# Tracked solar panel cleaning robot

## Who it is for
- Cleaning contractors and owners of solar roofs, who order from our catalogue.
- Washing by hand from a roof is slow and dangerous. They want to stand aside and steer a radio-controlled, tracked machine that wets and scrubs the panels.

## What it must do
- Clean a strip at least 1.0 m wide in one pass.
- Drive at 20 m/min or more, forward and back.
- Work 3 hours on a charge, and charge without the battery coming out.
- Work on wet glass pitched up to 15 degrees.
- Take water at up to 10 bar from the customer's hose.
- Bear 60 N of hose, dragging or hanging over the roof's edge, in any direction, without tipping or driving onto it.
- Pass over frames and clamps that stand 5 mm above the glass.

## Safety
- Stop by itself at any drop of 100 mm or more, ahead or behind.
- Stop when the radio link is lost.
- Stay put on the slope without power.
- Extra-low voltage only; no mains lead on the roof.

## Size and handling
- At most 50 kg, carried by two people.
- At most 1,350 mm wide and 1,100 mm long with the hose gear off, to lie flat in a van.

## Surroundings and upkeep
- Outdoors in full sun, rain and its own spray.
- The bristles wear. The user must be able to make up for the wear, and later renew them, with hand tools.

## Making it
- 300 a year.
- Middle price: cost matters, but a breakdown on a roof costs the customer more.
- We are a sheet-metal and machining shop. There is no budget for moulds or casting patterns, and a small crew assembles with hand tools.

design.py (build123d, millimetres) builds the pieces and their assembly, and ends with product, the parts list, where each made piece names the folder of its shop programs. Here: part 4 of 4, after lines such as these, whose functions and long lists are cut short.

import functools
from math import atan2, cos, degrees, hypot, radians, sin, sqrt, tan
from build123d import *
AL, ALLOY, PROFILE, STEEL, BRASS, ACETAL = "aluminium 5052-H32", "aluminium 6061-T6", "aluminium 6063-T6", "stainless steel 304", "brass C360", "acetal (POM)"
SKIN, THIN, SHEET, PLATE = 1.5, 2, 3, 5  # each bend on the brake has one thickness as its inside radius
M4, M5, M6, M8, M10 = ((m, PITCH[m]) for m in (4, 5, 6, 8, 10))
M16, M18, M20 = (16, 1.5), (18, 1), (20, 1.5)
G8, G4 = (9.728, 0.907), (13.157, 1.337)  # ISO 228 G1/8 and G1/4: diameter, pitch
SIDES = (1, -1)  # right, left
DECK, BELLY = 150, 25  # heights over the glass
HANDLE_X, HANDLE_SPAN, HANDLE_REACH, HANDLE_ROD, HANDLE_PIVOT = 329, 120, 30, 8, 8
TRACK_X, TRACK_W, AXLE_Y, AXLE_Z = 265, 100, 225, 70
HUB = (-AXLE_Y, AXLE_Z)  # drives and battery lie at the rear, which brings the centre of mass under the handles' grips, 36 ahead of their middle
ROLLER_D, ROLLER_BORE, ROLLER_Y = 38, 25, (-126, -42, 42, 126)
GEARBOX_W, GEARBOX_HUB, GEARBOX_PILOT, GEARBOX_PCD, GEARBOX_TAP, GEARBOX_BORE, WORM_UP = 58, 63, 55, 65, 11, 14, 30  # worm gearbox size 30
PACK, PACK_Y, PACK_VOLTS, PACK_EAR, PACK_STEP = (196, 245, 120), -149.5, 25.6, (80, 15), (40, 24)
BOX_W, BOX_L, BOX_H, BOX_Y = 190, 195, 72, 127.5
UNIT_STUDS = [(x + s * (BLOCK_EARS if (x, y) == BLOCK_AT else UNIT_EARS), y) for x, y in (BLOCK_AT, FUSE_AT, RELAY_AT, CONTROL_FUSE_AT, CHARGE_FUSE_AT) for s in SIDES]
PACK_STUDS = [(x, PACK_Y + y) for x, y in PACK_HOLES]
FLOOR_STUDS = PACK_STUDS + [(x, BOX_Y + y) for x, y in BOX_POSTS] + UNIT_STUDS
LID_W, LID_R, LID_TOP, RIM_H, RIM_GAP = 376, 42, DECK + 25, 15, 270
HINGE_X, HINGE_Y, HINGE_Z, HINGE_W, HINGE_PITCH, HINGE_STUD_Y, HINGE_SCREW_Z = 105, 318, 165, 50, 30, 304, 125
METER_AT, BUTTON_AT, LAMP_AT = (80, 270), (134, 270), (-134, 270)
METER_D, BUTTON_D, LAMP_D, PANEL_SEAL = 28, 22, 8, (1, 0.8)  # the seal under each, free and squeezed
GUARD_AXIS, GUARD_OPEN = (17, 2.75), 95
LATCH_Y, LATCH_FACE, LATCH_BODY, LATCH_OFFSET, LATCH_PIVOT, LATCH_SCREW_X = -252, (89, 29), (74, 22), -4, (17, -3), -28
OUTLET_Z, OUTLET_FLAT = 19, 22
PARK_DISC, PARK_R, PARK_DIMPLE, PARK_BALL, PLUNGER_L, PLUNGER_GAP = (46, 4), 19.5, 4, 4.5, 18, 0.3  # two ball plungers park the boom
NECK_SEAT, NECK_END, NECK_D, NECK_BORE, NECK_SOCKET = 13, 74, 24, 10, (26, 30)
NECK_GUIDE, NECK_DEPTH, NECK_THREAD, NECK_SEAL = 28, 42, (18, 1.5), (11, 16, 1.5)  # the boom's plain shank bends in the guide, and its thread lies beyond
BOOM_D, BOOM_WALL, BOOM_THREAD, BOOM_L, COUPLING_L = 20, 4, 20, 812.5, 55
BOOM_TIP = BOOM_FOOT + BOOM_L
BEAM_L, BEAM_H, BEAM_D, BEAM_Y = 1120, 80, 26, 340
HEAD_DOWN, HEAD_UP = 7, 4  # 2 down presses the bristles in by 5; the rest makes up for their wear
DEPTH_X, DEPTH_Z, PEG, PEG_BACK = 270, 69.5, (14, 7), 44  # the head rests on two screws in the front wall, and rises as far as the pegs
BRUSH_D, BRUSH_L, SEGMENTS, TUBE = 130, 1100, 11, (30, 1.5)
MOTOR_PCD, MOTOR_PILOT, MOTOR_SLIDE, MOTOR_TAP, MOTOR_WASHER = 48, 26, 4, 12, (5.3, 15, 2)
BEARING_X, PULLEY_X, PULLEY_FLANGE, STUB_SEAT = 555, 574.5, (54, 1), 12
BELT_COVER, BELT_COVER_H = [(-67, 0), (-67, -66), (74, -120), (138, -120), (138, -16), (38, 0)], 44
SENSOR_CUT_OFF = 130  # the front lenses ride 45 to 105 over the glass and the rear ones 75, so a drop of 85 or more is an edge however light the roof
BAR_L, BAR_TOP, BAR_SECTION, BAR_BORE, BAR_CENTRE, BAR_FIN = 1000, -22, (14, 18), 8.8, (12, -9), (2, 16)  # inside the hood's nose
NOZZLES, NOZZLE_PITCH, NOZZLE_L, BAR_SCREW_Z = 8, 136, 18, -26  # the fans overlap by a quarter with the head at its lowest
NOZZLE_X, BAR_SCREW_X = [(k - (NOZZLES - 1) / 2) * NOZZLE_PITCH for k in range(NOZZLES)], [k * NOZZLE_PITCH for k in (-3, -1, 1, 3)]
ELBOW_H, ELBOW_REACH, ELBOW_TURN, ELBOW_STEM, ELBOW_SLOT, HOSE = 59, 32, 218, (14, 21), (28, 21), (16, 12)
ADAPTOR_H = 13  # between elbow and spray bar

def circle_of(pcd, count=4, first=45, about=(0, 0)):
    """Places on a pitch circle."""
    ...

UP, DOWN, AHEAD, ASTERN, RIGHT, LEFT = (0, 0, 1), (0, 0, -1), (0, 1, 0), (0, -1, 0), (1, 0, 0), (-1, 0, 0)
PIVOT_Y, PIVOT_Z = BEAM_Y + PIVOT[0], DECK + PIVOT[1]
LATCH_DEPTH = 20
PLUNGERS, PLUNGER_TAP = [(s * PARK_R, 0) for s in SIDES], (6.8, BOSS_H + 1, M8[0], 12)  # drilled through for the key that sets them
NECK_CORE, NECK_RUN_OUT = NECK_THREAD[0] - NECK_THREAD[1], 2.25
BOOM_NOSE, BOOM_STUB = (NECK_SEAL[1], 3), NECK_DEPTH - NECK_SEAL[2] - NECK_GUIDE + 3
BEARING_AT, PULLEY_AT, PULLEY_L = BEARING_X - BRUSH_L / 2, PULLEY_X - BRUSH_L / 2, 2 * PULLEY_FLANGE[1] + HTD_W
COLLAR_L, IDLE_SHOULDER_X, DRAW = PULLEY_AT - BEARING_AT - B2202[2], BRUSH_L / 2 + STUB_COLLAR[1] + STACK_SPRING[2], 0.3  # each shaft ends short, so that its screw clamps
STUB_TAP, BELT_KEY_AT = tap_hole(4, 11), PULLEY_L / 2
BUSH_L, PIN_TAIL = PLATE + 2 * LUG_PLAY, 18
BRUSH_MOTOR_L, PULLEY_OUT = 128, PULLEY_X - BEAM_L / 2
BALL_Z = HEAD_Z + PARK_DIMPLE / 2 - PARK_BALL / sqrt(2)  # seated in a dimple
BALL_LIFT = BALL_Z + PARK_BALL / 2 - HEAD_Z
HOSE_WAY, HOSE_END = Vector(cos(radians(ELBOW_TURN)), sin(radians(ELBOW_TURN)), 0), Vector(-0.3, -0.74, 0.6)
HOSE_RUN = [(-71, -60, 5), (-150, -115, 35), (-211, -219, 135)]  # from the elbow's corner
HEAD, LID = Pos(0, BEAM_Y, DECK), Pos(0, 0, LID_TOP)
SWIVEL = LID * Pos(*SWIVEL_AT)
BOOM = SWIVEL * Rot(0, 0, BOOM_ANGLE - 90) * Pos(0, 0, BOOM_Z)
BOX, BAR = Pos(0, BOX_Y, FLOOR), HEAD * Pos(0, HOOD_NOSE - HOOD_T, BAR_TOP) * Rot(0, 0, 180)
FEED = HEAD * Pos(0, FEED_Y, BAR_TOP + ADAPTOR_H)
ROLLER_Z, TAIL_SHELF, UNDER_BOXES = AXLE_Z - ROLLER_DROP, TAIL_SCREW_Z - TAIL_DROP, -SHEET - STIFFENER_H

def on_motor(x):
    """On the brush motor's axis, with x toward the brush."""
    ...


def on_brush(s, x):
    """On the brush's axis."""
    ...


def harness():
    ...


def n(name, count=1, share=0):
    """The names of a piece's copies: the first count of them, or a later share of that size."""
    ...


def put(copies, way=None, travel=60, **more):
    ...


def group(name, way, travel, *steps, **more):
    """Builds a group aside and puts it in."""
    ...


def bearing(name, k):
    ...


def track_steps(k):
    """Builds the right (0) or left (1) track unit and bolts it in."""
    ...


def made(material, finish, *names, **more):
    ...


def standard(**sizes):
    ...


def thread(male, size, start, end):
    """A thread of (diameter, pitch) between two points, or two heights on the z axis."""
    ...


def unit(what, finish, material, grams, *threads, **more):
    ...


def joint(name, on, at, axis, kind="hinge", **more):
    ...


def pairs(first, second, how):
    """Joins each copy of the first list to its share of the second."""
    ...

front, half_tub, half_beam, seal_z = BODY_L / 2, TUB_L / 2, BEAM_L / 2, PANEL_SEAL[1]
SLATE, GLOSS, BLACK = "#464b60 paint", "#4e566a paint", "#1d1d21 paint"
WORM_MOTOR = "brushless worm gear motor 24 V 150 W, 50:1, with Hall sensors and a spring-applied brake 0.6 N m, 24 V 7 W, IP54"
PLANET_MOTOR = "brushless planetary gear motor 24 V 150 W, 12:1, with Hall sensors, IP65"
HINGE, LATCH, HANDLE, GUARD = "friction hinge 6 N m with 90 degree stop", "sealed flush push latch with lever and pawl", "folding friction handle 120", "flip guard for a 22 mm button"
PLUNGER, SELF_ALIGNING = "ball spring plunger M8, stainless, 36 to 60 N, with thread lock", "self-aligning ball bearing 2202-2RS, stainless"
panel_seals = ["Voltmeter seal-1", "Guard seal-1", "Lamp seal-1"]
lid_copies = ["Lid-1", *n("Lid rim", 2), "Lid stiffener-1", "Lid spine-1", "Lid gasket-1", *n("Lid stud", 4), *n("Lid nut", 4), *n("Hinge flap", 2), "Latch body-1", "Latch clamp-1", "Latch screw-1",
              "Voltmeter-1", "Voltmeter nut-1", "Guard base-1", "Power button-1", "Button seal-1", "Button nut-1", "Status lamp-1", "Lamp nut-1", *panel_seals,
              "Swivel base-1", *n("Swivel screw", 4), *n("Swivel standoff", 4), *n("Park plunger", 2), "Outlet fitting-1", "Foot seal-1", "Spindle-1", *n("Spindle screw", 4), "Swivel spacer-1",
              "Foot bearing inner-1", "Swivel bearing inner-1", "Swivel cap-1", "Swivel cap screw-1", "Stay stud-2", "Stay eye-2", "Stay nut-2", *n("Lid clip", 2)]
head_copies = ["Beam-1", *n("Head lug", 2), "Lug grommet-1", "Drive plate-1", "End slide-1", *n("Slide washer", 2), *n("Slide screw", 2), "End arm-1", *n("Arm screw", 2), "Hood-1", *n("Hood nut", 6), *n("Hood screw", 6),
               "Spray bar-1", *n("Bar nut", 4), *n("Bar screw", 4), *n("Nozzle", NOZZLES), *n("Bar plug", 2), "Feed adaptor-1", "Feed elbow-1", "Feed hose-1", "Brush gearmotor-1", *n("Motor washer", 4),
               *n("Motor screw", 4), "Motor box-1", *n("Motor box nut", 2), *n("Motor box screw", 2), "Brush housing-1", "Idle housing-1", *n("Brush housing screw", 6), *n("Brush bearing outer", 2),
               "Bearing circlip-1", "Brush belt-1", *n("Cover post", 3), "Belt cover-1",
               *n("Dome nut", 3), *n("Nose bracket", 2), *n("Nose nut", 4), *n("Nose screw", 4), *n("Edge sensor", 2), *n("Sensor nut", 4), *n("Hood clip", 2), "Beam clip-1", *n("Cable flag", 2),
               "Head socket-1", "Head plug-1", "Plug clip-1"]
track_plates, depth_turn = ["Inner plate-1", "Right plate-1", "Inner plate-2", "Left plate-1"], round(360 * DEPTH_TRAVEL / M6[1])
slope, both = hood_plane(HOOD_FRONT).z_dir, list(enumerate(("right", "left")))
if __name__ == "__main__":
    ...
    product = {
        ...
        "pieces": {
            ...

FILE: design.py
            **made(ALLOY, "aluminium", "Drive pulley", "Idler", "Idler axle", "Roller", "Roller axle", "Bearing housing", "Seal carrier", "Brush housing", "Idle housing", "Brush tube", "Swivel base"),
            **made(ALLOY, SLATE, "End slide"),
            **made(ALLOY, "aluminium", "Boom", threads=[thread(True, NECK_THREAD, BOOM_NOSE[1], BOOM_STUB - NECK_RUN_OUT), thread(True, M20, BOOM_L, BOOM_L - BOOM_THREAD - 2)]),
            **made(PROFILE, "aluminium", "Spray bar"),
            **made(STEEL, "stainless steel", "Drive shaft", "Shaft spacer", "Spindle", "Swivel spacer", "Swivel head", "Swivel cap", "Drive stub", "Idle stub", "Bearing collar", "Shim"),
            **made(STEEL, "stainless steel", "Pivot pin", threads=[thread(True, M10, -PIN_TAIL, -SHEET)]),
            **made(STEEL, "stainless steel", "Boom neck", threads=[thread(False, NECK_THREAD, NECK_END - NECK_GUIDE, NECK_END - NECK_DEPTH + NECK_RUN_OUT)]),
            **made(ACETAL, "white plastic", "Pivot bush"), **made("foam", "black rubber", "Lid gasket"), **made("FR4", "green", "Driver board", "Control board"),
            **standard(Floor_stud="STUD M5x12", Stay_stud="STUD M5x12", Board_standoff="STANDOFF M3x6", Swivel_standoff="STANDOFF M5x18", Cover_nut="CLINCH M5", Hinge_nut="CLINCH M5", Tail_nut="CLINCH M5",
                       Keeper_nut="CLINCH M5", Skirt_nut="CLINCH M5", Hood_nut="CLINCH M5", Frame_nut="CLINCH M6", Depth_nut="CLINCH M6", Peg_nut="CLINCH M6", Bar_nut="CLINCH M4", Motor_box_nut="CLINCH M4",
                       Nose_nut="CLINCH M4", Filter_nut="CLINCH M4",
                       Keeper_screw="ISO7380 M5x8", Cover_screw="ISO7380 M5x10", Skirt_screw="ISO7380 M5x8", Housing_screw="ISO7380 M5x12", Shaft_screw="ISO7380 M8x16", Idler_screw="ISO7380 M5x8",
                       Axle_screw="ISO7380 M6x16", Board_screw="ISO7380 M3x6", Box_screw="ISO7380 M5x10", Hinge_screw="ISO7380 M5x10", Latch_screw="ISO7380 M5x10", Arm_screw="ISO7380 M6x16",
                       Hood_screw="ISO7380 M5x8", Bar_screw="ISO7380 M4x8", Motor_box_screw="ISO7380 M4x8", Brush_housing_screw="ISO10642 M4x12", End_screw="ISO10642 M4x12", Peg_screw="ISO7380 M6x16",
                       Fan_screw="ISO7380 M4x35", Filter_screw="ISO7380 M4x16", Gearbox_screw="ISO4017 M6x20", Tension_screw="ISO4017 M6x100", Depth_screw="ISO4017 M6x20", Motor_screw="ISO4017 M5x16",
                       Frame_screw="ISO4762 M6x16", Slide_screw="ISO4762 M6x16", Nose_screw="ISO4762 M4x8", Tail_screw="ISO4762 M5x10", Swivel_screw="ISO10642 M5x25", Swivel_cap_screw="ISO10642 M6x12",
                       Handle_nut="ISO7040 M5", Pivot_nut="ISO7040 M10", Lid_nut="ISO10511 M4", Floor_nut="ISO7040 M5", Stay_nut="ISO7040 M5", Dome_nut="DIN1587 M5", Depth_lock_nut="ISO4035 M6", Lamp_nut="ISO4035 M8x0.75",
                       Cover_washer="ISO7089 M5", Gearbox_washer="ISO7089 M6", Frame_washer="ISO7089 M6", Tension_washer="ISO7089 M6", Pivot_washer="ISO7089 M10", Roller_clip="DIN6799 9", Idler_clip="DIN6799 12",
                       Spindle_screw="ISO10642 M5x16", Swivel_seal="ORING 20x2", Foot_seal="ORING 15x2",
                       # Every bearing is stainless, with two rubber seals.
                       Drive_bearing_outer="BEARING 6004", Drive_bearing_inner="BEARING 6004", Idler_bearing_outer="BEARING 6002", Idler_bearing_inner="BEARING 6002",
                       Roller_bearing_outer="BEARING 6001", Roller_bearing_inner="BEARING 6001", Swivel_bearing_outer="BEARING 6903", Swivel_bearing_inner="BEARING 6903",
                       Foot_bearing_outer="BEARING 6804", Foot_bearing_inner="BEARING 6804"),
            "Brush bearing outer": unit(SELF_ALIGNING, "stainless steel", "stainless steel 420", 40), "Brush bearing inner": unit(SELF_ALIGNING, "stainless steel", "stainless steel 420", 20),
            "Park plunger": unit(PLUNGER, "stainless steel", STEEL, 4, thread(True, M8, 0, -PLUNGER_L)), "Park ball": unit(PLUNGER, "stainless steel", "stainless steel 420", 0.4),
            "Stub pin": unit("spring pin ISO 8752 5 x 30", "stainless steel", "stainless spring steel 301", 3), "Peg": unit("spacer sleeve 14 x 6.4 x 7", "stainless steel", STEEL, 7),
            "Bearing circlip": unit("internal circlip DIN 472 35 x 1.5", "stainless steel", "stainless spring steel 301", 3.5, flexible=True),
            "Wave spring": unit("crest-to-crest wave spring 28 x 22 with shim ends, 15 free, 3 solid, 8 N/mm", "stainless steel", "stainless spring steel 301", 5),
            "Motor washer": unit("heavy washer DIN 7349 5.3", "stainless steel", STEEL, 2.4),
            "End washer": unit("countersunk shaft end washer 4.3 x 20 x 3", "stainless steel", STEEL, 6.5), "Boom seal": unit("flat sealing washer 11 x 16 x 1.5", "white plastic", "PTFE", 0.4),
            "Lid stud": {"bought": "STUD M4x12", "finish": BLACK},  # coated with the lid
            "Stay eye": unit("swaged eye M5 for 2 mm wire rope", "stainless steel", STEEL, 2),
            "Line eye": unit("eye plate 62 x 18 for two M5 screws, 18 mm eye, rated 2 kN", "stainless steel", STEEL, 44),
            "Shaft washer": unit("wide washer DIN 9021 8.4", "stainless steel", STEEL, 6), "Slide washer": unit("wide washer DIN 9021 6.4", "stainless steel", STEEL, 3),
            "Idler washer": unit("wide washer DIN 9021 5.3", "stainless steel", STEEL, 1.5),
            "Gearbox key": unit("parallel key DIN 6885 A 5x5x40", "stainless steel", STEEL, 8), "Pulley key": unit("parallel key DIN 6885 A 6x6x50", "stainless steel", STEEL, 14),
            "Belt key": unit("parallel key DIN 6885 A 4x4x22", "stainless steel", STEEL, 2.7),
            "Pivot clip": unit("spring clip, R form, 1.6 mm wire", "zinc steel", "spring steel", 1, flexible=True),
            "Box spacer": unit("hex spacer M5 x 70, female ends", "zinc steel", "free-cutting steel 11SMnPb30", 21, thread(False, M5, 0, 15), thread(False, M5, BOX_H - THIN, BOX_H - THIN - 15)),
            "Cover post": unit("hex spacer M5 x 42, male ends", "stainless steel", STEEL, 20, thread(True, M5, 0, -5), thread(True, M5, BELT_COVER_H - THIN, BELT_COVER_H + 5)),
            "Lip seal": unit("radial lip seal 20 x 30 x 7", "black rubber", "rubber NBR", 4),
            "Track belt": unit("track belt T10 x 1300 x 100, steel corded, with guide rib and rubber tread", "#b5392f rubber", "rubber NR", 1250),
            "Brush belt": unit("timing belt HTD 440-5M-25", "black rubber", "rubber CR", 42),
            "Belt pulley": unit("timing pulley HTD 32-5M-25 with two flanges, bore 12 with keyway", "aluminium", ALLOY, 135),
            "Track gearmotor": unit(WORM_MOTOR, "#33353a paint", "aluminium A380", 2500,
                                    *[thread(False, M6, (s * GEARBOX_W / 2, y, z), (s * (GEARBOX_W / 2 - GEARBOX_TAP), y, z)) for s in SIDES for y, z in circle_of(GEARBOX_PCD)]),
            "Track output": unit(WORM_MOTOR, "steel", "steel C45", 135),
            "Brush gearmotor": unit(PLANET_MOTOR, "#33353a paint", "aluminium A380", 1650, *[thread(False, M5, (x, y, 0), (x, y, -MOTOR_TAP)) for x, y in circle_of(MOTOR_PCD)]),
            "Brush output": unit(PLANET_MOTOR, "steel", "steel C45", 89, thread(False, M4, PULLEY_OUT + PULLEY_L - DRAW, PULLEY_OUT + PULLEY_L - DRAW - STUB_TAP[3])),
            "Brush segment": unit("roller brush segment 130 x 100, PA612 bristles, square bore 30", "#2f62b8 plastic", "nylon bristles", 170),
            "Battery": unit("LiFePO4 battery pack 25.6 V 40 Ah with protection board and thermistor, IP65", "#2b5fa5 plastic", "ABS V0", 7600),
            "Charge socket": unit("charging socket, 2 shrouded poles of 20 A, with screw cap, IP67", "black plastic", "PA6 V0", 22, thread(True, M20, 0, -12)),
            "Charge nut": unit("panel nut M20 x 1.5", "black plastic", "PA6", 2, thread(False, M20, 0, 4)),
            "Filter fan": unit("fan 80 x 80, 24 V 4 W, 45 m3/h through its filter, IP55", "black plastic", "PBT-GF30 V0", 120), "Exit filter": unit("exit filter 80 x 80, IP55", "black plastic", "PC-ABS V0", 25),
            "Thermal pad": unit("thermal gap pad 46 x 16 x 4.5, 3 W/m K", "grey rubber", "silicone", 10),
            "Battery plug": unit("XT60 battery plug, 2 poles, 60 A", "yellow plastic", "PA6 V0", 12),
            "Terminal block": unit("covered distribution terminal block, 3 bars, 60 A, finger-safe", "black plastic", "PBT-GF30 V0", 110),
            "Main fuse holder": unit("fuse holder with 30 A 32 V blade fuse", "black plastic", "PA6 V0", 30), "Control fuse holder": unit("fuse holder with 2 A 32 V blade fuse", "black plastic", "PA6 V0", 30),

            "Charge fuse holder": unit("fuse holder with 15 A 32 V blade fuse", "black plastic", "PA6 V0", 30),
            "Main relay": unit("power relay 80 A, coil 24 V 2 W", "black plastic", "PBT-GF30 V0", 70),
            "Receiver": unit("radio receiver 2.4 GHz, 6 channels, 5 V", "black plastic", "ABS", 15),
            "Antenna": unit("whip antenna 2.4 GHz on a bulkhead SMA", "white plastic", "ABS", 18, thread(True, (6.35, 0.706), (0, 0, 0), (0, -9, 0))),
            "Antenna nut": unit("SMA nut 1/4-36", "brass", BRASS, 0.5, thread(False, (6.35, 0.706), 0, 2.5)),
            "Head socket": unit("waterproof in-line motor socket, 3 poles of 25 A and 5 for signals", "black plastic", "PA6 V0", 9),
            "Head plug": unit("waterproof in-line motor plug, 3 poles of 25 A and 5 for signals", "black plastic", "PA6 V0", 8),
            "Plug clip": unit("adhesive spring clip 13", "white plastic", "PA6", 1, flexible=True),
            "Sensor gland": unit("split cable gland M16 x 1.5 for a 4 lead with plugs, IP66", "black plastic", "PA6", 6, thread(True, M16, 0, -10)),
            "Motor gland": unit("split cable gland M16 x 1.5 for a 7 lead with plugs, IP66", "black plastic", "PA6", 6, thread(True, M16, 0, -10)),
            "Gland nut": unit("lock nut M16 x 1.5", "black plastic", "PA6", 1.5, thread(False, M16, 0, 5)),
            "Box grommet": unit("slit rubber grommet for a 16 hole", "black rubber", "rubber EPDM", 1.5), "Tub grommet": unit("slit rubber grommet for a 14 x 8 slot and a 4 cable", "black rubber", "rubber EPDM", 1),
            "Coax grommet": unit("slit rubber grommet for a 16 hole and a 2.5 cable", "black rubber", "rubber EPDM", 2), "Lug grommet": unit("slit rubber grommet for a 16 hole", "black rubber", "rubber EPDM", 1.5),
            "Edge sensor": unit(f"photoelectric sensor M18 with background suppression, 20 to 150 mm on 6 % black, cut-off set to {SENSOR_CUT_OFF} mm, 24 V, NPN light-on, red light, IP67, with M8 plug",
                                "chrome", BRASS, 45, thread(True, M18, -31, 15)),
            "Sensor nut": unit("sensor nut M18 x 1", "black plastic", "PA6", 2, thread(False, M18, 0, 4)),
            "Voltmeter": unit("round panel voltmeter 5 to 48 V, red digits, IP67", "#3a1218 plastic", "PC", 18, thread(True, (METER_D, 1.5), 0, -16)),
            "Voltmeter nut": unit("panel nut M28 x 1.5", "black plastic", "PA6", 3, thread(False, (METER_D, 1.5), 0, 6)),
            "Power button": unit("latching metal push button 22 mm, 24 V 5 A, IP67", "stainless steel", STEEL, 28, thread(True, (BUTTON_D, 1), 0, -18)),
            "Button nut": unit("panel nut M22 x 1", "chrome", BRASS, 4, thread(False, (BUTTON_D, 1), 0, 3)),
            "Guard base": unit(GUARD, "#d9d4d4 plastic", "PC", 2), "Guard flap": unit(GUARD, "#ecdde0 plastic", "PC", 3),
            "Status lamp": unit("panel LED 8 mm, 24 V, red, IP67", "black plastic", "PC", 4, thread(True, (LAMP_D, 0.75), 0, -10)),
            **{f"{name} seal": unit(f"flat sealing washer {size} x 1", "black rubber", "rubber EPDM", 0.3) for name, size in (("Voltmeter", "28 x 37"), ("Guard", "22 x 30"), ("Button", "22 x 25"), ("Lamp", "8 x 10"))},
            "Hinge leaf": unit(HINGE, BLACK, "zinc", 60), "Hinge flap": unit(HINGE, BLACK, "zinc", 40),
            "Latch body": unit(LATCH, "chrome", "zinc", 85, thread(False, M5, (LATCH_SCREW_X, 0, 0.3 - LATCH_DEPTH), (LATCH_SCREW_X, 0, 11 - LATCH_DEPTH))), "Latch lever": unit(LATCH, "chrome", "zinc", 55),
            "Handle post": unit(HANDLE, "stainless steel", STEEL, 14, thread(True, M5, 0, -9)), "Handle bail": unit(HANDLE, "stainless steel", STEEL, 70),
            "Hose coupling": unit("brass hose quick coupling, female M20 x 1.5", "brass", BRASS, 130, thread(False, M20, 0, BOOM_THREAD)),
            "Outlet fitting": unit("push-in straight fitting 16 x G1/4", "black plastic", "PBT-GF30", 28, thread(True, G4, 0, -8)),
            "Feed adaptor": unit("threaded adaptor, R1/8 male to G1/4 female", "chrome", BRASS, 16, thread(True, G8, 0, -6.5), thread(False, G4, ADAPTOR_H, ADAPTOR_H - 10)),
            "Feed elbow": unit("push-in long swivel elbow 16 x R1/4", "black plastic", "PBT-GF30", 45, thread(True, G4, 0, -8)),
            "Feed hose": unit("polyurethane hose 16 x 12, 10 bar", "#f2793a plastic", "TPU", 36, tube=HOSE[0]),
            "Nozzle": unit("flat fan nozzle G1/8, 110 degrees, with cap nut", "stainless steel", STEEL, 16, thread(True, G8, 0, -6.5)),
            "Bar plug": unit("screw plug DIN 908 G1/8", "stainless steel", STEEL, 7, thread(True, G8, 0, -8)),
            **{f"{where} clip": unit("adhesive cable clip 5", "white plastic", "PA6", 0.4) for where in ("Hood", "Lid")},
            **{f"{where} clip": unit("adhesive cable clip 10", "white plastic", "PA6", 0.5) for where in ("Beam", "Tub")},
            "Cable flag": unit("cable marker tag", "white plastic", "PVC", 0.3),
        },
        "bodies": {
            "chassis": ["Tub shell-1"],
            **{f"{side} track": [f"{name}-{k + 1}" for name in ("Track output", "Drive shaft", "Gearbox key", "Pulley key", "Drive pulley", "Shaft spacer", "Shaft washer", "Shaft screw")]
               + n("Drive bearing inner", 2, k) for k, side in both},
            **{f"{side} idler": n("Idler", 1, k) + n("Idler bearing outer", 2, k) for k, side in both},
            **{f"roller {k + 1}": n("Roller", 1, k) + n("Roller bearing outer", 2, k) for k in range(8)},
            **{f"{side} handle": n("Handle bail", 1, k) for k, side in both},
            "lid": lid_copies, "latch": ["Latch lever-1"], "guard": ["Guard flap-1"],
            "boom": ["Swivel head-1", "Boom neck-1", "Boom seal-1", "Boom-1", "Hose coupling-1", "Foot bearing outer-1", "Swivel bearing outer-1", *n("Swivel seal", 2)],
            **{f"{side} ball": n("Park ball", 1, k) for k, side in both}, **{f"{side} depth": n("Depth screw", 1, k) for k, side in both},
            "head": head_copies,
            "brush motor": ["Brush output-1", "Belt key-1", "Belt pulley-1", "End washer-1", "End screw-1"],
            "brush": ["Brush tube-1", *n("Brush segment", SEGMENTS), "Drive stub-1", "Idle stub-1", *n("Stub pin", 2), "Brush collar-1", "Wave spring-1", *n("Bearing collar", 2), *n("Brush bearing inner", 2),
                      "Belt key-2", "Belt pulley-2", *n("End washer", 3)[1:], *n("End screw", 3)[1:]],
        },
        "joins": [
            # TIG fillets, tight all round on tub and boom neck; the lid's seams are stitched, and its boxes vent at their corners
            *pairs(["Tub front-1", "Tub rear-1"], ["Tub shell-1"], "weld"), *pairs(["Front wall-1", "Rear wall-1"], ["Tub front-1", "Tub rear-1"], "weld"),
            *pairs([*n("Lid rim", 2), "Lid stiffener-1", "Lid spine-1"], ["Lid-1"], "weld"), ["Lid spine-1", "Lid stiffener-1", "weld"],
            *pairs([*n("Head lug", 2), "Drive plate-1"], ["Beam-1"], "weld"), ["Boom neck-1", "Swivel head-1", "weld"],
            *pairs(n("Floor stud", len(FLOOR_STUDS)) + ["Stay stud-1"], ["Tub shell-1"], "press"), ["Stay stud-2", "Lid spine-1", "press"], *pairs(n("Swivel standoff", 4), ["Lid stiffener-1"], "press"),
            *pairs(n("Cover nut", 8)[0::2] + n("Hinge nut", 4) + n("Depth nut", 2), ["Front wall-1"], "press"), *pairs(n("Cover nut", 8)[1::2] + n("Tail nut", 6), ["Rear wall-1"], "press"),
            *pairs(n("Keeper nut", 2), ["Tub rear-1"], "press"), *pairs(n("Filter nut", 8), ["Tub front-1", "Tub rear-1"], "press"),
            *pairs(n("Frame nut", 16), track_plates, "press"), *pairs(n("Frame nut", 2, 8), track_plates[1::2], "press"),
            *pairs(n("Skirt nut", 6), track_plates[1::2], "press"), *pairs(n("Peg nut", 2), track_plates[1::2], "press"),
            *pairs(n("Board standoff", 16), ["Board box-1"], "press"), *pairs(n("Lid stud", 4), ["Lid-1"], "press"),
            *pairs(n("Hood nut", 6) + n("Nose nut", 4), ["Hood-1"], "press"), *pairs(n("Bar nut", 4), ["Spray bar-1"], "press"), *pairs(n("Motor box nut", 2), ["Motor box-1"], "press"),
            # Pressed bearings go in with retaining compound; every ring but the brush's floating one lies between a shoulder and a clip, collar or cap.
            *pairs(n("Drive bearing outer", 4), n("Bearing housing", 4), "press"), *pairs(n("Drive bearing inner", 4), n("Drive shaft", 2), "press"),
            *pairs(n("Idler bearing outer", 4), n("Idler", 2), "press"), *pairs(n("Roller bearing outer", 16), n("Roller", 8), "press"),
            ["Brush bearing inner-1", "Drive stub-1", "press"], *pairs(["Foot bearing outer-1", "Swivel bearing outer-1"], ["Swivel head-1"], "press"), *pairs(n("Lip seal", 2), n("Seal carrier", 2), "press"),
            # Epoxy fills the play between the stubs and the brush tube, so that the roller is one shaft
            ["Swivel spacer-1", "Spindle-1", "glue"], *pairs(["Drive stub-1", "Idle stub-1"], ["Brush tube-1"], "glue"), *pairs(n("Stub pin", 2), ["Drive stub-1", "Idle stub-1"], "press"),
            # The plugs are held by their contacts and seal lips, and the hose by the elbow's collet; all come off by hand
            ["Battery plug-1", "Battery-1", "press"], ["Head plug-1", "Head socket-1", "press"], ["Feed hose-1", "Feed elbow-1", "press"],
            *pairs(n("Pivot clip", 2), n("Pivot pin", 2), "snap"), ["Bearing circlip-1", "Brush housing-1", "snap"], ["Plug clip-1", "Head socket-1", "clamp"],
            ["Lid gasket-1", "Lid-1", "glue"], *pairs(["Receiver-1", *n("Thermal pad", 3)], ["Board box-1"], "glue"), *pairs(n("Shim", 4), track_plates, "glue"), *pairs(n("Hood clip", 2), ["Hood-1"], "glue"),
            *pairs(["Beam clip-1", "Plug clip-1"], ["Beam-1"], "glue"), *pairs(n("Tub clip", 4), ["Tub shell-1"], "glue"), *pairs(n("Lid clip", 2), ["Lid stiffener-1", "Lid-1"], "glue"),
        ],
        "joints": [
            *[joint(f"{side} track", "chassis", (SIDES[k] * TRACK_X, *HUB), LEFT) for k, side in both],
            *[joint(f"{side} idler", "chassis", (SIDES[k] * TRACK_X, AXLE_Y, AXLE_Z), LEFT) for k, side in both],
            *[joint(f"roller {k + 1}", "chassis", (SIDES[k // 4] * TRACK_X, ROLLER_Y[k % 4], ROLLER_Z), LEFT) for k in range(8)],
            *[joint(f"{side} handle", "chassis", (SIDES[k] * HANDLE_X, 0, DECK + HANDLE_PIVOT), ASTERN, range=[0, 90], holds_by=[f"Handle post-{2 * k + 1}", f"Handle bail-{k + 1}"]) for k, side in both],
            # The head's weight keeps it on the depth screws, and it rides up over frames and clamps. A turn of the screws lowers the brush by 2.4.
            *[joint(f"{side} depth", "chassis", (SIDES[k] * DEPTH_X, BEAM_Y, DEPTH_Z), ASTERN, "screw", pitch=M6[1], range=[0, depth_turn], holds_by=[f"Depth lock nut-{k + 1}", f"Depth screw-{k + 1}"]) for k, side in both],
            joint("head", "chassis", (0, PIVOT_Y, PIVOT_Z), RIGHT, range=[-HEAD_DOWN, HEAD_UP], after={f"{side} depth": depth_turn for _, side in both}, holds_by="load"),
            joint("brush motor", "head", on_motor(PULLEY_X).position, RIGHT), joint("brush", "head", on_brush(1, 0).position, RIGHT),
            # The lid opens for service only, with both hoses off. The hinges' 12 N m about equal the weight of lid and boom lying flat, and are three times it from 70 degrees up.
            joint("lid", "chassis", (0, HINGE_Y, HINGE_Z), LEFT, range=[0, 90], after={"latch": 90}, holds_by=["Hinge leaf-1", "Hinge flap-1"]),
            joint("latch", "lid", (LATCH_PIVOT[0], LATCH_Y, LID_TOP + LATCH_PIVOT[1]), AHEAD, range=[0, 90], holds_by=["Latch body-1", "Latch lever-1"]),
            joint("guard", "lid", (LID * Pos(*BUTTON_AT, seal_z) * Pos(0, *GUARD_AXIS)).position, RIGHT, range=[0, GUARD_OPEN], holds_by="hand"),
            # The plungers hold 2 N m, against the parked boom's 0.6 on the open lid; 3 N on the hose frees it.
            joint("boom", "lid", BOOM.position, UP, holds_by=["Park ball-1", "Swivel head-1"]),
            *[joint(f"{side} ball", "lid", (SWIVEL * Pos(*PLUNGERS[k], BALL_Z)).position, UP, "slide", range=[-round(BALL_LIFT + 0.3, 2), 0]) for k, side in both],
        ],
        "followers": [{"joint": f"{side} ball", "between": [f"Park ball-{k + 1}", "Swivel head-1"], "toward": 1} for k, side in both],
        "stops": [
            {"joint": "head", "at": -HEAD_DOWN, "between": ["Beam-1", "Depth screw-1"]}, {"joint": "head", "at": HEAD_UP, "between": ["Head lug-1", "Peg-1"]},
            # The stay takes a push on the open lid before the hinges' stop does
            {"joint": "lid", "at": 90, "between": ["Hinge flap-1", "Hinge leaf-1"]}, {"joint": "latch", "at": 90, "between": ["Latch lever-1", "Latch body-1"]},
        ],
        "couples": [
            *[{"follows": f"{side} idler", "drive": f"{side} track", "between": [f"Idler-{k + 1}", f"Drive pulley-{k + 1}"], "belt": f"Track belt-{k + 1}"} for k, side in both],
            *[{"follows": f"roller {k + 1}", "drive": f"{both[k // 4][1]} track", "between": [f"Roller-{k + 1}", f"Drive pulley-{k // 4 + 1}"], "belt": f"Track belt-{k // 4 + 1}"} for k in range(8)],
            {"follows": "brush", "drive": "brush motor", "between": ["Belt pulley-2", "Belt pulley-1"], "belt": "Brush belt-1"},
        ],
        # The wheels are the pulleys; the belts lie between them and the glass
        "rolls": {"along": list(AHEAD), "wheels": [[f"{side} {end}", f"{wheel}-{k + 1}"] for k, side in both for end, wheel in (("track", "Drive pulley"), ("idler", "Idler"))]},
        "bends": [["Feed hose-1", "Boom-1"]],
        # Each motor gives 0.48 N m at 3000 rpm, and twice that for a moment; the worms pass half of it, the planets 0.83.
        # Without current the tracks' brakes hold 30 N m each at the pulley, against 6 on the steepest working slope, 15 degrees, with the hose pulling.
        "drives": [
            *[{"joint": f"{side} track", "by": [f"Track gearmotor-{k + 1}", f"Track output-{k + 1}"], "rated": 12, "peak": 24, "speed": 330, "brake": True} for k, side in both],
            {"joint": "brush motor", "by": ["Brush gearmotor-1", "Brush output-1"], "rated": 4.8, "peak": 9.6, "speed": 1500},
        ],
        "tools": [{"on": "Brush tube-1", "at": list(on_brush(1, 0).position), "payload_kg": 0}],  # it carries nothing; the working loads stand in spec
        # Pack rail, 25.6 V: one pack behind its protection board, XT60 plug, 4 mm2 to the 30 A fuse and on to the terminal block. Returns meet on its middle bar.
        # Charging, 29.2 V, 10 A: socket in the rear wall, 1.5 mm2, 15 A fuse, terminal block; the pack stays in.
        # Motor rail, 25.6 V, 3 x 7 A, each limited to 14 A: main relay, terminal block, a pair of 2.5 mm2 to each driver board.
        # Control rail, 25.6 V, 0.5 A: 2 A fuse, control board, lid cable, power button and back. It feeds the 5 V converter, sensors, fan, voltmeter, lamp and
        # relay coil, so the power button is the stop: let out, it drops the relay and cuts all three drives, and the tracks' brakes fall in.
        # Logic rail, 5 V, 0.2 A: converter on the control board, for its controller and the receiver; each driver has its own.
        # Right, left and brush motor: one cable each from the driver of that name, with the phases (1.5 mm2) and the track's brake (0.3 A) on a plug of 23 A a contact,
        # and the Hall sensors on a tail; the brush's runs in the beam to a plug in the motor box.
        # Edge sensors: one 3-core cable each to an input of the control board, which they pull low while glass lies within their cut-off; a broken lead reads as an edge.
        # Drivers: one command cable each. Fan: one lead. Receiver: one lead, and coax to the antenna.
        # Button, voltmeter and lamp are linked by pairs of leads. Every lead goes in with its plugs on.
        "cables": harness(),
        # Screws without a lock nut get thread locker. Water threads, the carriers' flanges, the swivel's base and all screws through tub and lid get sealant.
        # The gearboxes' screws are nipped up with a ring spanner from above once the track units have centred them.
        "order": [
            put("Tub shell-1"), put(n("Floor stud", len(FLOOR_STUDS)), DOWN), put("Stay stud-1", LEFT),
            *group("front end", AHEAD, 60, put("Tub front-1"), put(n("Filter nut", 4), AHEAD)), *group("rear end", ASTERN, 60, put("Tub rear-1"), put(n("Keeper nut", 2) + n("Filter nut", 4, 1), ASTERN)),
            *group("front wall", AHEAD, 60, put("Front wall-1"), put(n("Cover nut", 8)[0::2], path=[[0, 0, -8], [0, -40, 0]]), put(n("Hinge nut", 4), ASTERN), put(n("Depth nut", 2), AHEAD)),
            *group("rear wall", ASTERN, 60, put("Rear wall-1"), put(n("Cover nut", 8)[1::2], path=[[0, 0, -8], [0, 40, 0]]), put(n("Tail nut", 6), AHEAD)),
            put(n("Sensor gland", 2) + ["Motor gland-1", "Filter fan-1", "Charge socket-1"], ASTERN), put(n("Gland nut", 3) + ["Antenna-1", "Exit filter-1", "Charge nut-1"], AHEAD),
            put(n("Fan screw", 4) + ["Antenna nut-1"], ASTERN), put(n("Filter screw", 4) + n("Tub grommet", 2), AHEAD), put("Coax grommet-1", ASTERN),
            *[step for k, (out, back) in enumerate(((RIGHT, LEFT), (LEFT, RIGHT))) for step in (
                *group(f"carrier {k + 1}", None, 0, put(f"Seal carrier-{k + 1}"), put(f"Lip seal-{k + 1}", back), path=[[30 * back[0], 0, 0], [0, 0, 160]]),
                put([f"Track gearmotor-{k + 1}", f"Track output-{k + 1}"], path=[[4 * back[0], 0, 0], [0, 30, 0], [0, 0, 160]]), put(n("Gearbox washer", 4, k), out, 200), put(n("Gearbox screw", 4, k), out, 200),
                *track_steps(k), put(n("Tub clip", 2, k), back))],
            *[step for k in (1, 2) for step in group(f"depth screw {k}", AHEAD, 40, put(f"Depth screw-{k}"), put(f"Depth lock nut-{k}", ASTERN))],
            put("Latch keeper-1", UP), put(n("Keeper screw", 2), AHEAD), put("Battery-1", path=[[0, 0, 12], [0, 34, 0], [0, 0, 160]]),
            put(["Terminal block-1", "Main fuse holder-1", "Control fuse holder-1", "Charge fuse holder-1", "Main relay-1"], UP, 160), put(n("Floor nut", len(UNIT_STUDS + PACK_STUDS)), UP, 160),
            put("Stay eye-1", RIGHT, 30), put("Stay nut-1", RIGHT, 30),
            *group("board box", UP, 160, put("Board box-1"), put(n("Board standoff", 16), DOWN), put(n("Box grommet", 5), ASTERN), put(n("Box grommet", 5, 1), AHEAD), put("Box grommet-11", RIGHT), put("Box grommet-12", LEFT),
                   put(n("Thermal pad", 3), UP, 90), put([*n("Driver board", 3), "Control board-1", "Receiver-1"], UP, 90), put(n("Board screw", 16), UP, 90)),
            put(n("Box spacer", 2), UP, 160), put("Box cover-1", UP, 100), put(n("Box screw", 2), UP, 100), put("Battery plug-1", UP),
            *group("lid", None, 0, put("Lid-1"), put(n("Lid stud", 4), UP), *group("stiffener", DOWN, 60, put("Lid stiffener-1"), put(n("Swivel standoff", 4), DOWN)),
                   *group("spine", DOWN, 60, put("Lid spine-1"), put("Stay stud-2", UP)), put("Lid rim-1", DOWN), put("Lid rim-2", DOWN), put(["Stay eye-2", *n("Lid clip", 2)], DOWN), put("Stay nut-2", DOWN),
                   put(["Hinge leaf-1", "Hinge flap-1"], DOWN, 80), put(["Hinge leaf-2", "Hinge flap-2"], DOWN, 80), put(n("Lid nut", 4), DOWN, 80), put("Lid gasket-1", DOWN, 80),
                   put(["Latch body-1", "Latch lever-1"], path=[[0, 0, 20], [-25, 0, 0], [0, 0, 30]]), put("Latch clamp-1", DOWN), put("Latch screw-1", DOWN),
                   put(panel_seals, UP), put(["Guard base-1", "Guard flap-1"], UP), put("Button seal-1", UP), put(["Voltmeter-1", "Power button-1", "Status lamp-1"], UP), put(["Voltmeter nut-1", "Button nut-1", "Lamp nut-1"], DOWN),
                   *group("swivel", UP, 60, put("Swivel base-1"), put("Outlet fitting-1", AHEAD), put("Foot seal-1", UP), put("Spindle-1", UP), put(n("Spindle screw", 4), UP, 90),
                          put("Swivel spacer-1", UP, 90), *[put([f"Park plunger-{k}", f"Park ball-{k}"], UP, 90) for k in (1, 2)],
                          *group("swivel head", UP, 80, put("Swivel head-1"), put("Boom neck-1", BOOM.x_axis.direction), put("Boom seal-1", BOOM.x_axis.direction),
                                 put(n("Swivel seal", 2), in_place="opened"),  # greased, pinched together and let go in their grooves
                                 put(bearing("Foot", 1), DOWN), put(bearing("Swivel", 1), UP)),
                          put("Swivel cap-1", UP), put("Swivel cap screw-1", UP)),
                   put(n("Swivel screw", 4), UP), path=[[-10.5, 0, 0], [0, 0, 120]]),
            put(n("Hinge screw", 4), AHEAD),
            *[step for k, out in enumerate((RIGHT, LEFT)) for step in (
                *group(f"cover {k + 1}", UP, 60, put(("Right cover-1", "Left cover-1")[k]), put(n("Handle post", 2, k) + n("Handle bail", 1, k), UP), put(n("Handle nut", 2, k), DOWN)),
                put(n("Cover washer", 4, k), UP), put(n("Cover screw", 4, k), UP), put(n("Skirt screw", 3, k), out))],
            *group("head", AHEAD, 200, put("Beam-1"), put(n("Head lug", 2), ASTERN), put("Drive plate-1", RIGHT), put("Lug grommet-1", RIGHT), put("Plug clip-1", ASTERN),
                   *group("hood", AHEAD, 60, put("Hood-1"), put(n("Hood nut", 6), AHEAD, 20), put(n("Nose nut", 4), -slope, 20),
                          *group("spray bar", DOWN, 60, put("Spray bar-1"), put(n("Bar nut", 4), ASTERN, 30), put(n("Nozzle", NOZZLES), DOWN), put("Feed adaptor-1", UP),
                                 put("Bar plug-1", LEFT), put("Bar plug-2", RIGHT)),
                          put(n("Bar screw", 4), AHEAD), put("Feed elbow-1", UP), put(n("Nose bracket", 2), slope), put(n("Nose screw", 4), slope)),
                   put(n("Hood screw", 6), ASTERN), put(["Brush gearmotor-1", "Brush output-1"], path=[[-55, 0, 0], [0, -80, 0]]), put(n("Motor washer", 4), RIGHT), put(n("Motor screw", 4), RIGHT),
                   put("Head socket-1", path=[[-45, 0, 0], [0, -80, 0]]), put("Brush housing-1", RIGHT), put(n("Brush housing screw", 3), RIGHT),
                   *group("brush", None, 0, put("Brush tube-1"), put("Drive stub-1", RIGHT), put("Idle stub-1", LEFT), put(n("Stub pin", 2), on_brush(1, 0).x_axis.direction, 40),
                          *[put(name, LEFT, 1150) for name in n("Brush segment", SEGMENTS)[::-1]], put("Brush collar-1", LEFT), put("Wave spring-1", LEFT), put("Bearing collar-2", LEFT),
                          put(bearing("Brush", 2), LEFT), put("End washer-3", LEFT), put("End screw-3", LEFT), path=[[-55, 0, 0], [0, 20, 0], [0, 0, -160]]),
                   put(bearing("Brush", 1), RIGHT), put("Bearing circlip-1", RIGHT), put("Bearing collar-1", RIGHT),
                   *group("end arm", LEFT, 200, put("End slide-1"), put("End arm-1", LEFT), put(n("Arm screw", 2), LEFT), put("Idle housing-1", LEFT), put(n("Brush housing screw", 3, 1), LEFT)),
                   put(n("Slide washer", 2), UP), put(n("Slide screw", 2), UP),
                   put(n("Belt key", 2), path=[on_motor(0).x_axis.direction * 5, [50, 0, 0]]),
                   *group("belt drive", RIGHT, 60, put(n("Belt pulley", 2)), put("Brush belt-1", in_place="wound")),  # the endless belt is laid round both pulleys
                   put(n("End washer", 2), RIGHT), put(n("End screw", 2), RIGHT),
                   put(n("Cover post", 3), RIGHT), put("Belt cover-1", RIGHT), put(n("Dome nut", 3), RIGHT), put([*n("Hood clip", 2), "Beam clip-1"], UP)),
            put("Pivot bush-1", RIGHT, 30), put("Pivot bush-2", LEFT, 30), put(n("Pivot clip", 2), ASTERN, 30),
            put("Head plug-1", path=[[-12, 0, 0], [0, -80, 0]]), *group("motor box", ASTERN, 110, put("Motor box-1"), put(n("Motor box nut", 2), DOWN, 20)), put(n("Motor box screw", 2), UP),
            put(n("Tail bracket", 2) + ["Line eye-1"], ASTERN), put(n("Tail screw", 6), ASTERN),
            put(n("Edge sensor", 4), UP, 80), put(n("Sensor nut", 8)[0::2], UP), put(n("Sensor nut", 8)[1::2], DOWN, 40),
            put("Feed hose-1", HOSE_WAY, 20), put("Boom-1", BOOM.x_axis.direction), put("Hose coupling-1", BOOM.x_axis.direction),
            put(n("Cable flag", 4), in_place="tied"),  # folded round the cable and stuck to itself
        ],
        "show": [
            {"move": {"brush motor": 720, "boom": -20}, "seconds": 1, "steady": True},
            {"move": {"brush motor": 3600, "roll": 600, "boom": 25}, "seconds": 2.5, "steady": True},
            {"move": {"brush motor": 6480, "roll": 0, "boom": -60}, "seconds": 2.5, "steady": True},
        ],
        "spec": {
            "grams": 45000,
            "volts": PACK_VOLTS, "watts": 300, "run_hours": 3,  # the mean draw at work; the motors are rated 450 W in all
            "flows": [
                {"of": "water", "bar": 10, "in": list((BOOM * Pos(BOOM_TIP - BOOM_THREAD + COUPLING_L - 5, 0, 0)).position),
                 "out": list((SWIVEL * Pos(0, OUTLET_FLAT + 18, OUTLET_Z)).position), "bore": 6},
                {"of": "water", "bar": 10, "in": list((FEED * Pos(0, 0, ELBOW_H) * Pos(Vector(HOSE_RUN[-1]) - HOSE_END * 5)).position),
                 "out": list((BAR * Pos(NOZZLE_X[0], BAR_CENTRE[0], 3 - BAR_SECTION[1] - NOZZLE_L)).position), "bore": 1},
            ],
            "loads": [
                *[{"on": name, "newtons": 250, "way": list(UP)} for name in n("Handle bail", 2)],  # carried by two people
                {"on": "Hose coupling-1", "newtons": 60, "way": list(BOOM.x_axis.direction)},  # the hose's drag
                {"on": "Hose coupling-1", "newtons": 60, "way": list(DOWN)},  # the weight of 12 m of full hose, hanging from the roof's edge
                {"on": "Brush tube-1", "newtons": 40, "way": list(UP)}, {"in": "Spray bar-1", "bar": 10},
            ],
        },
    }
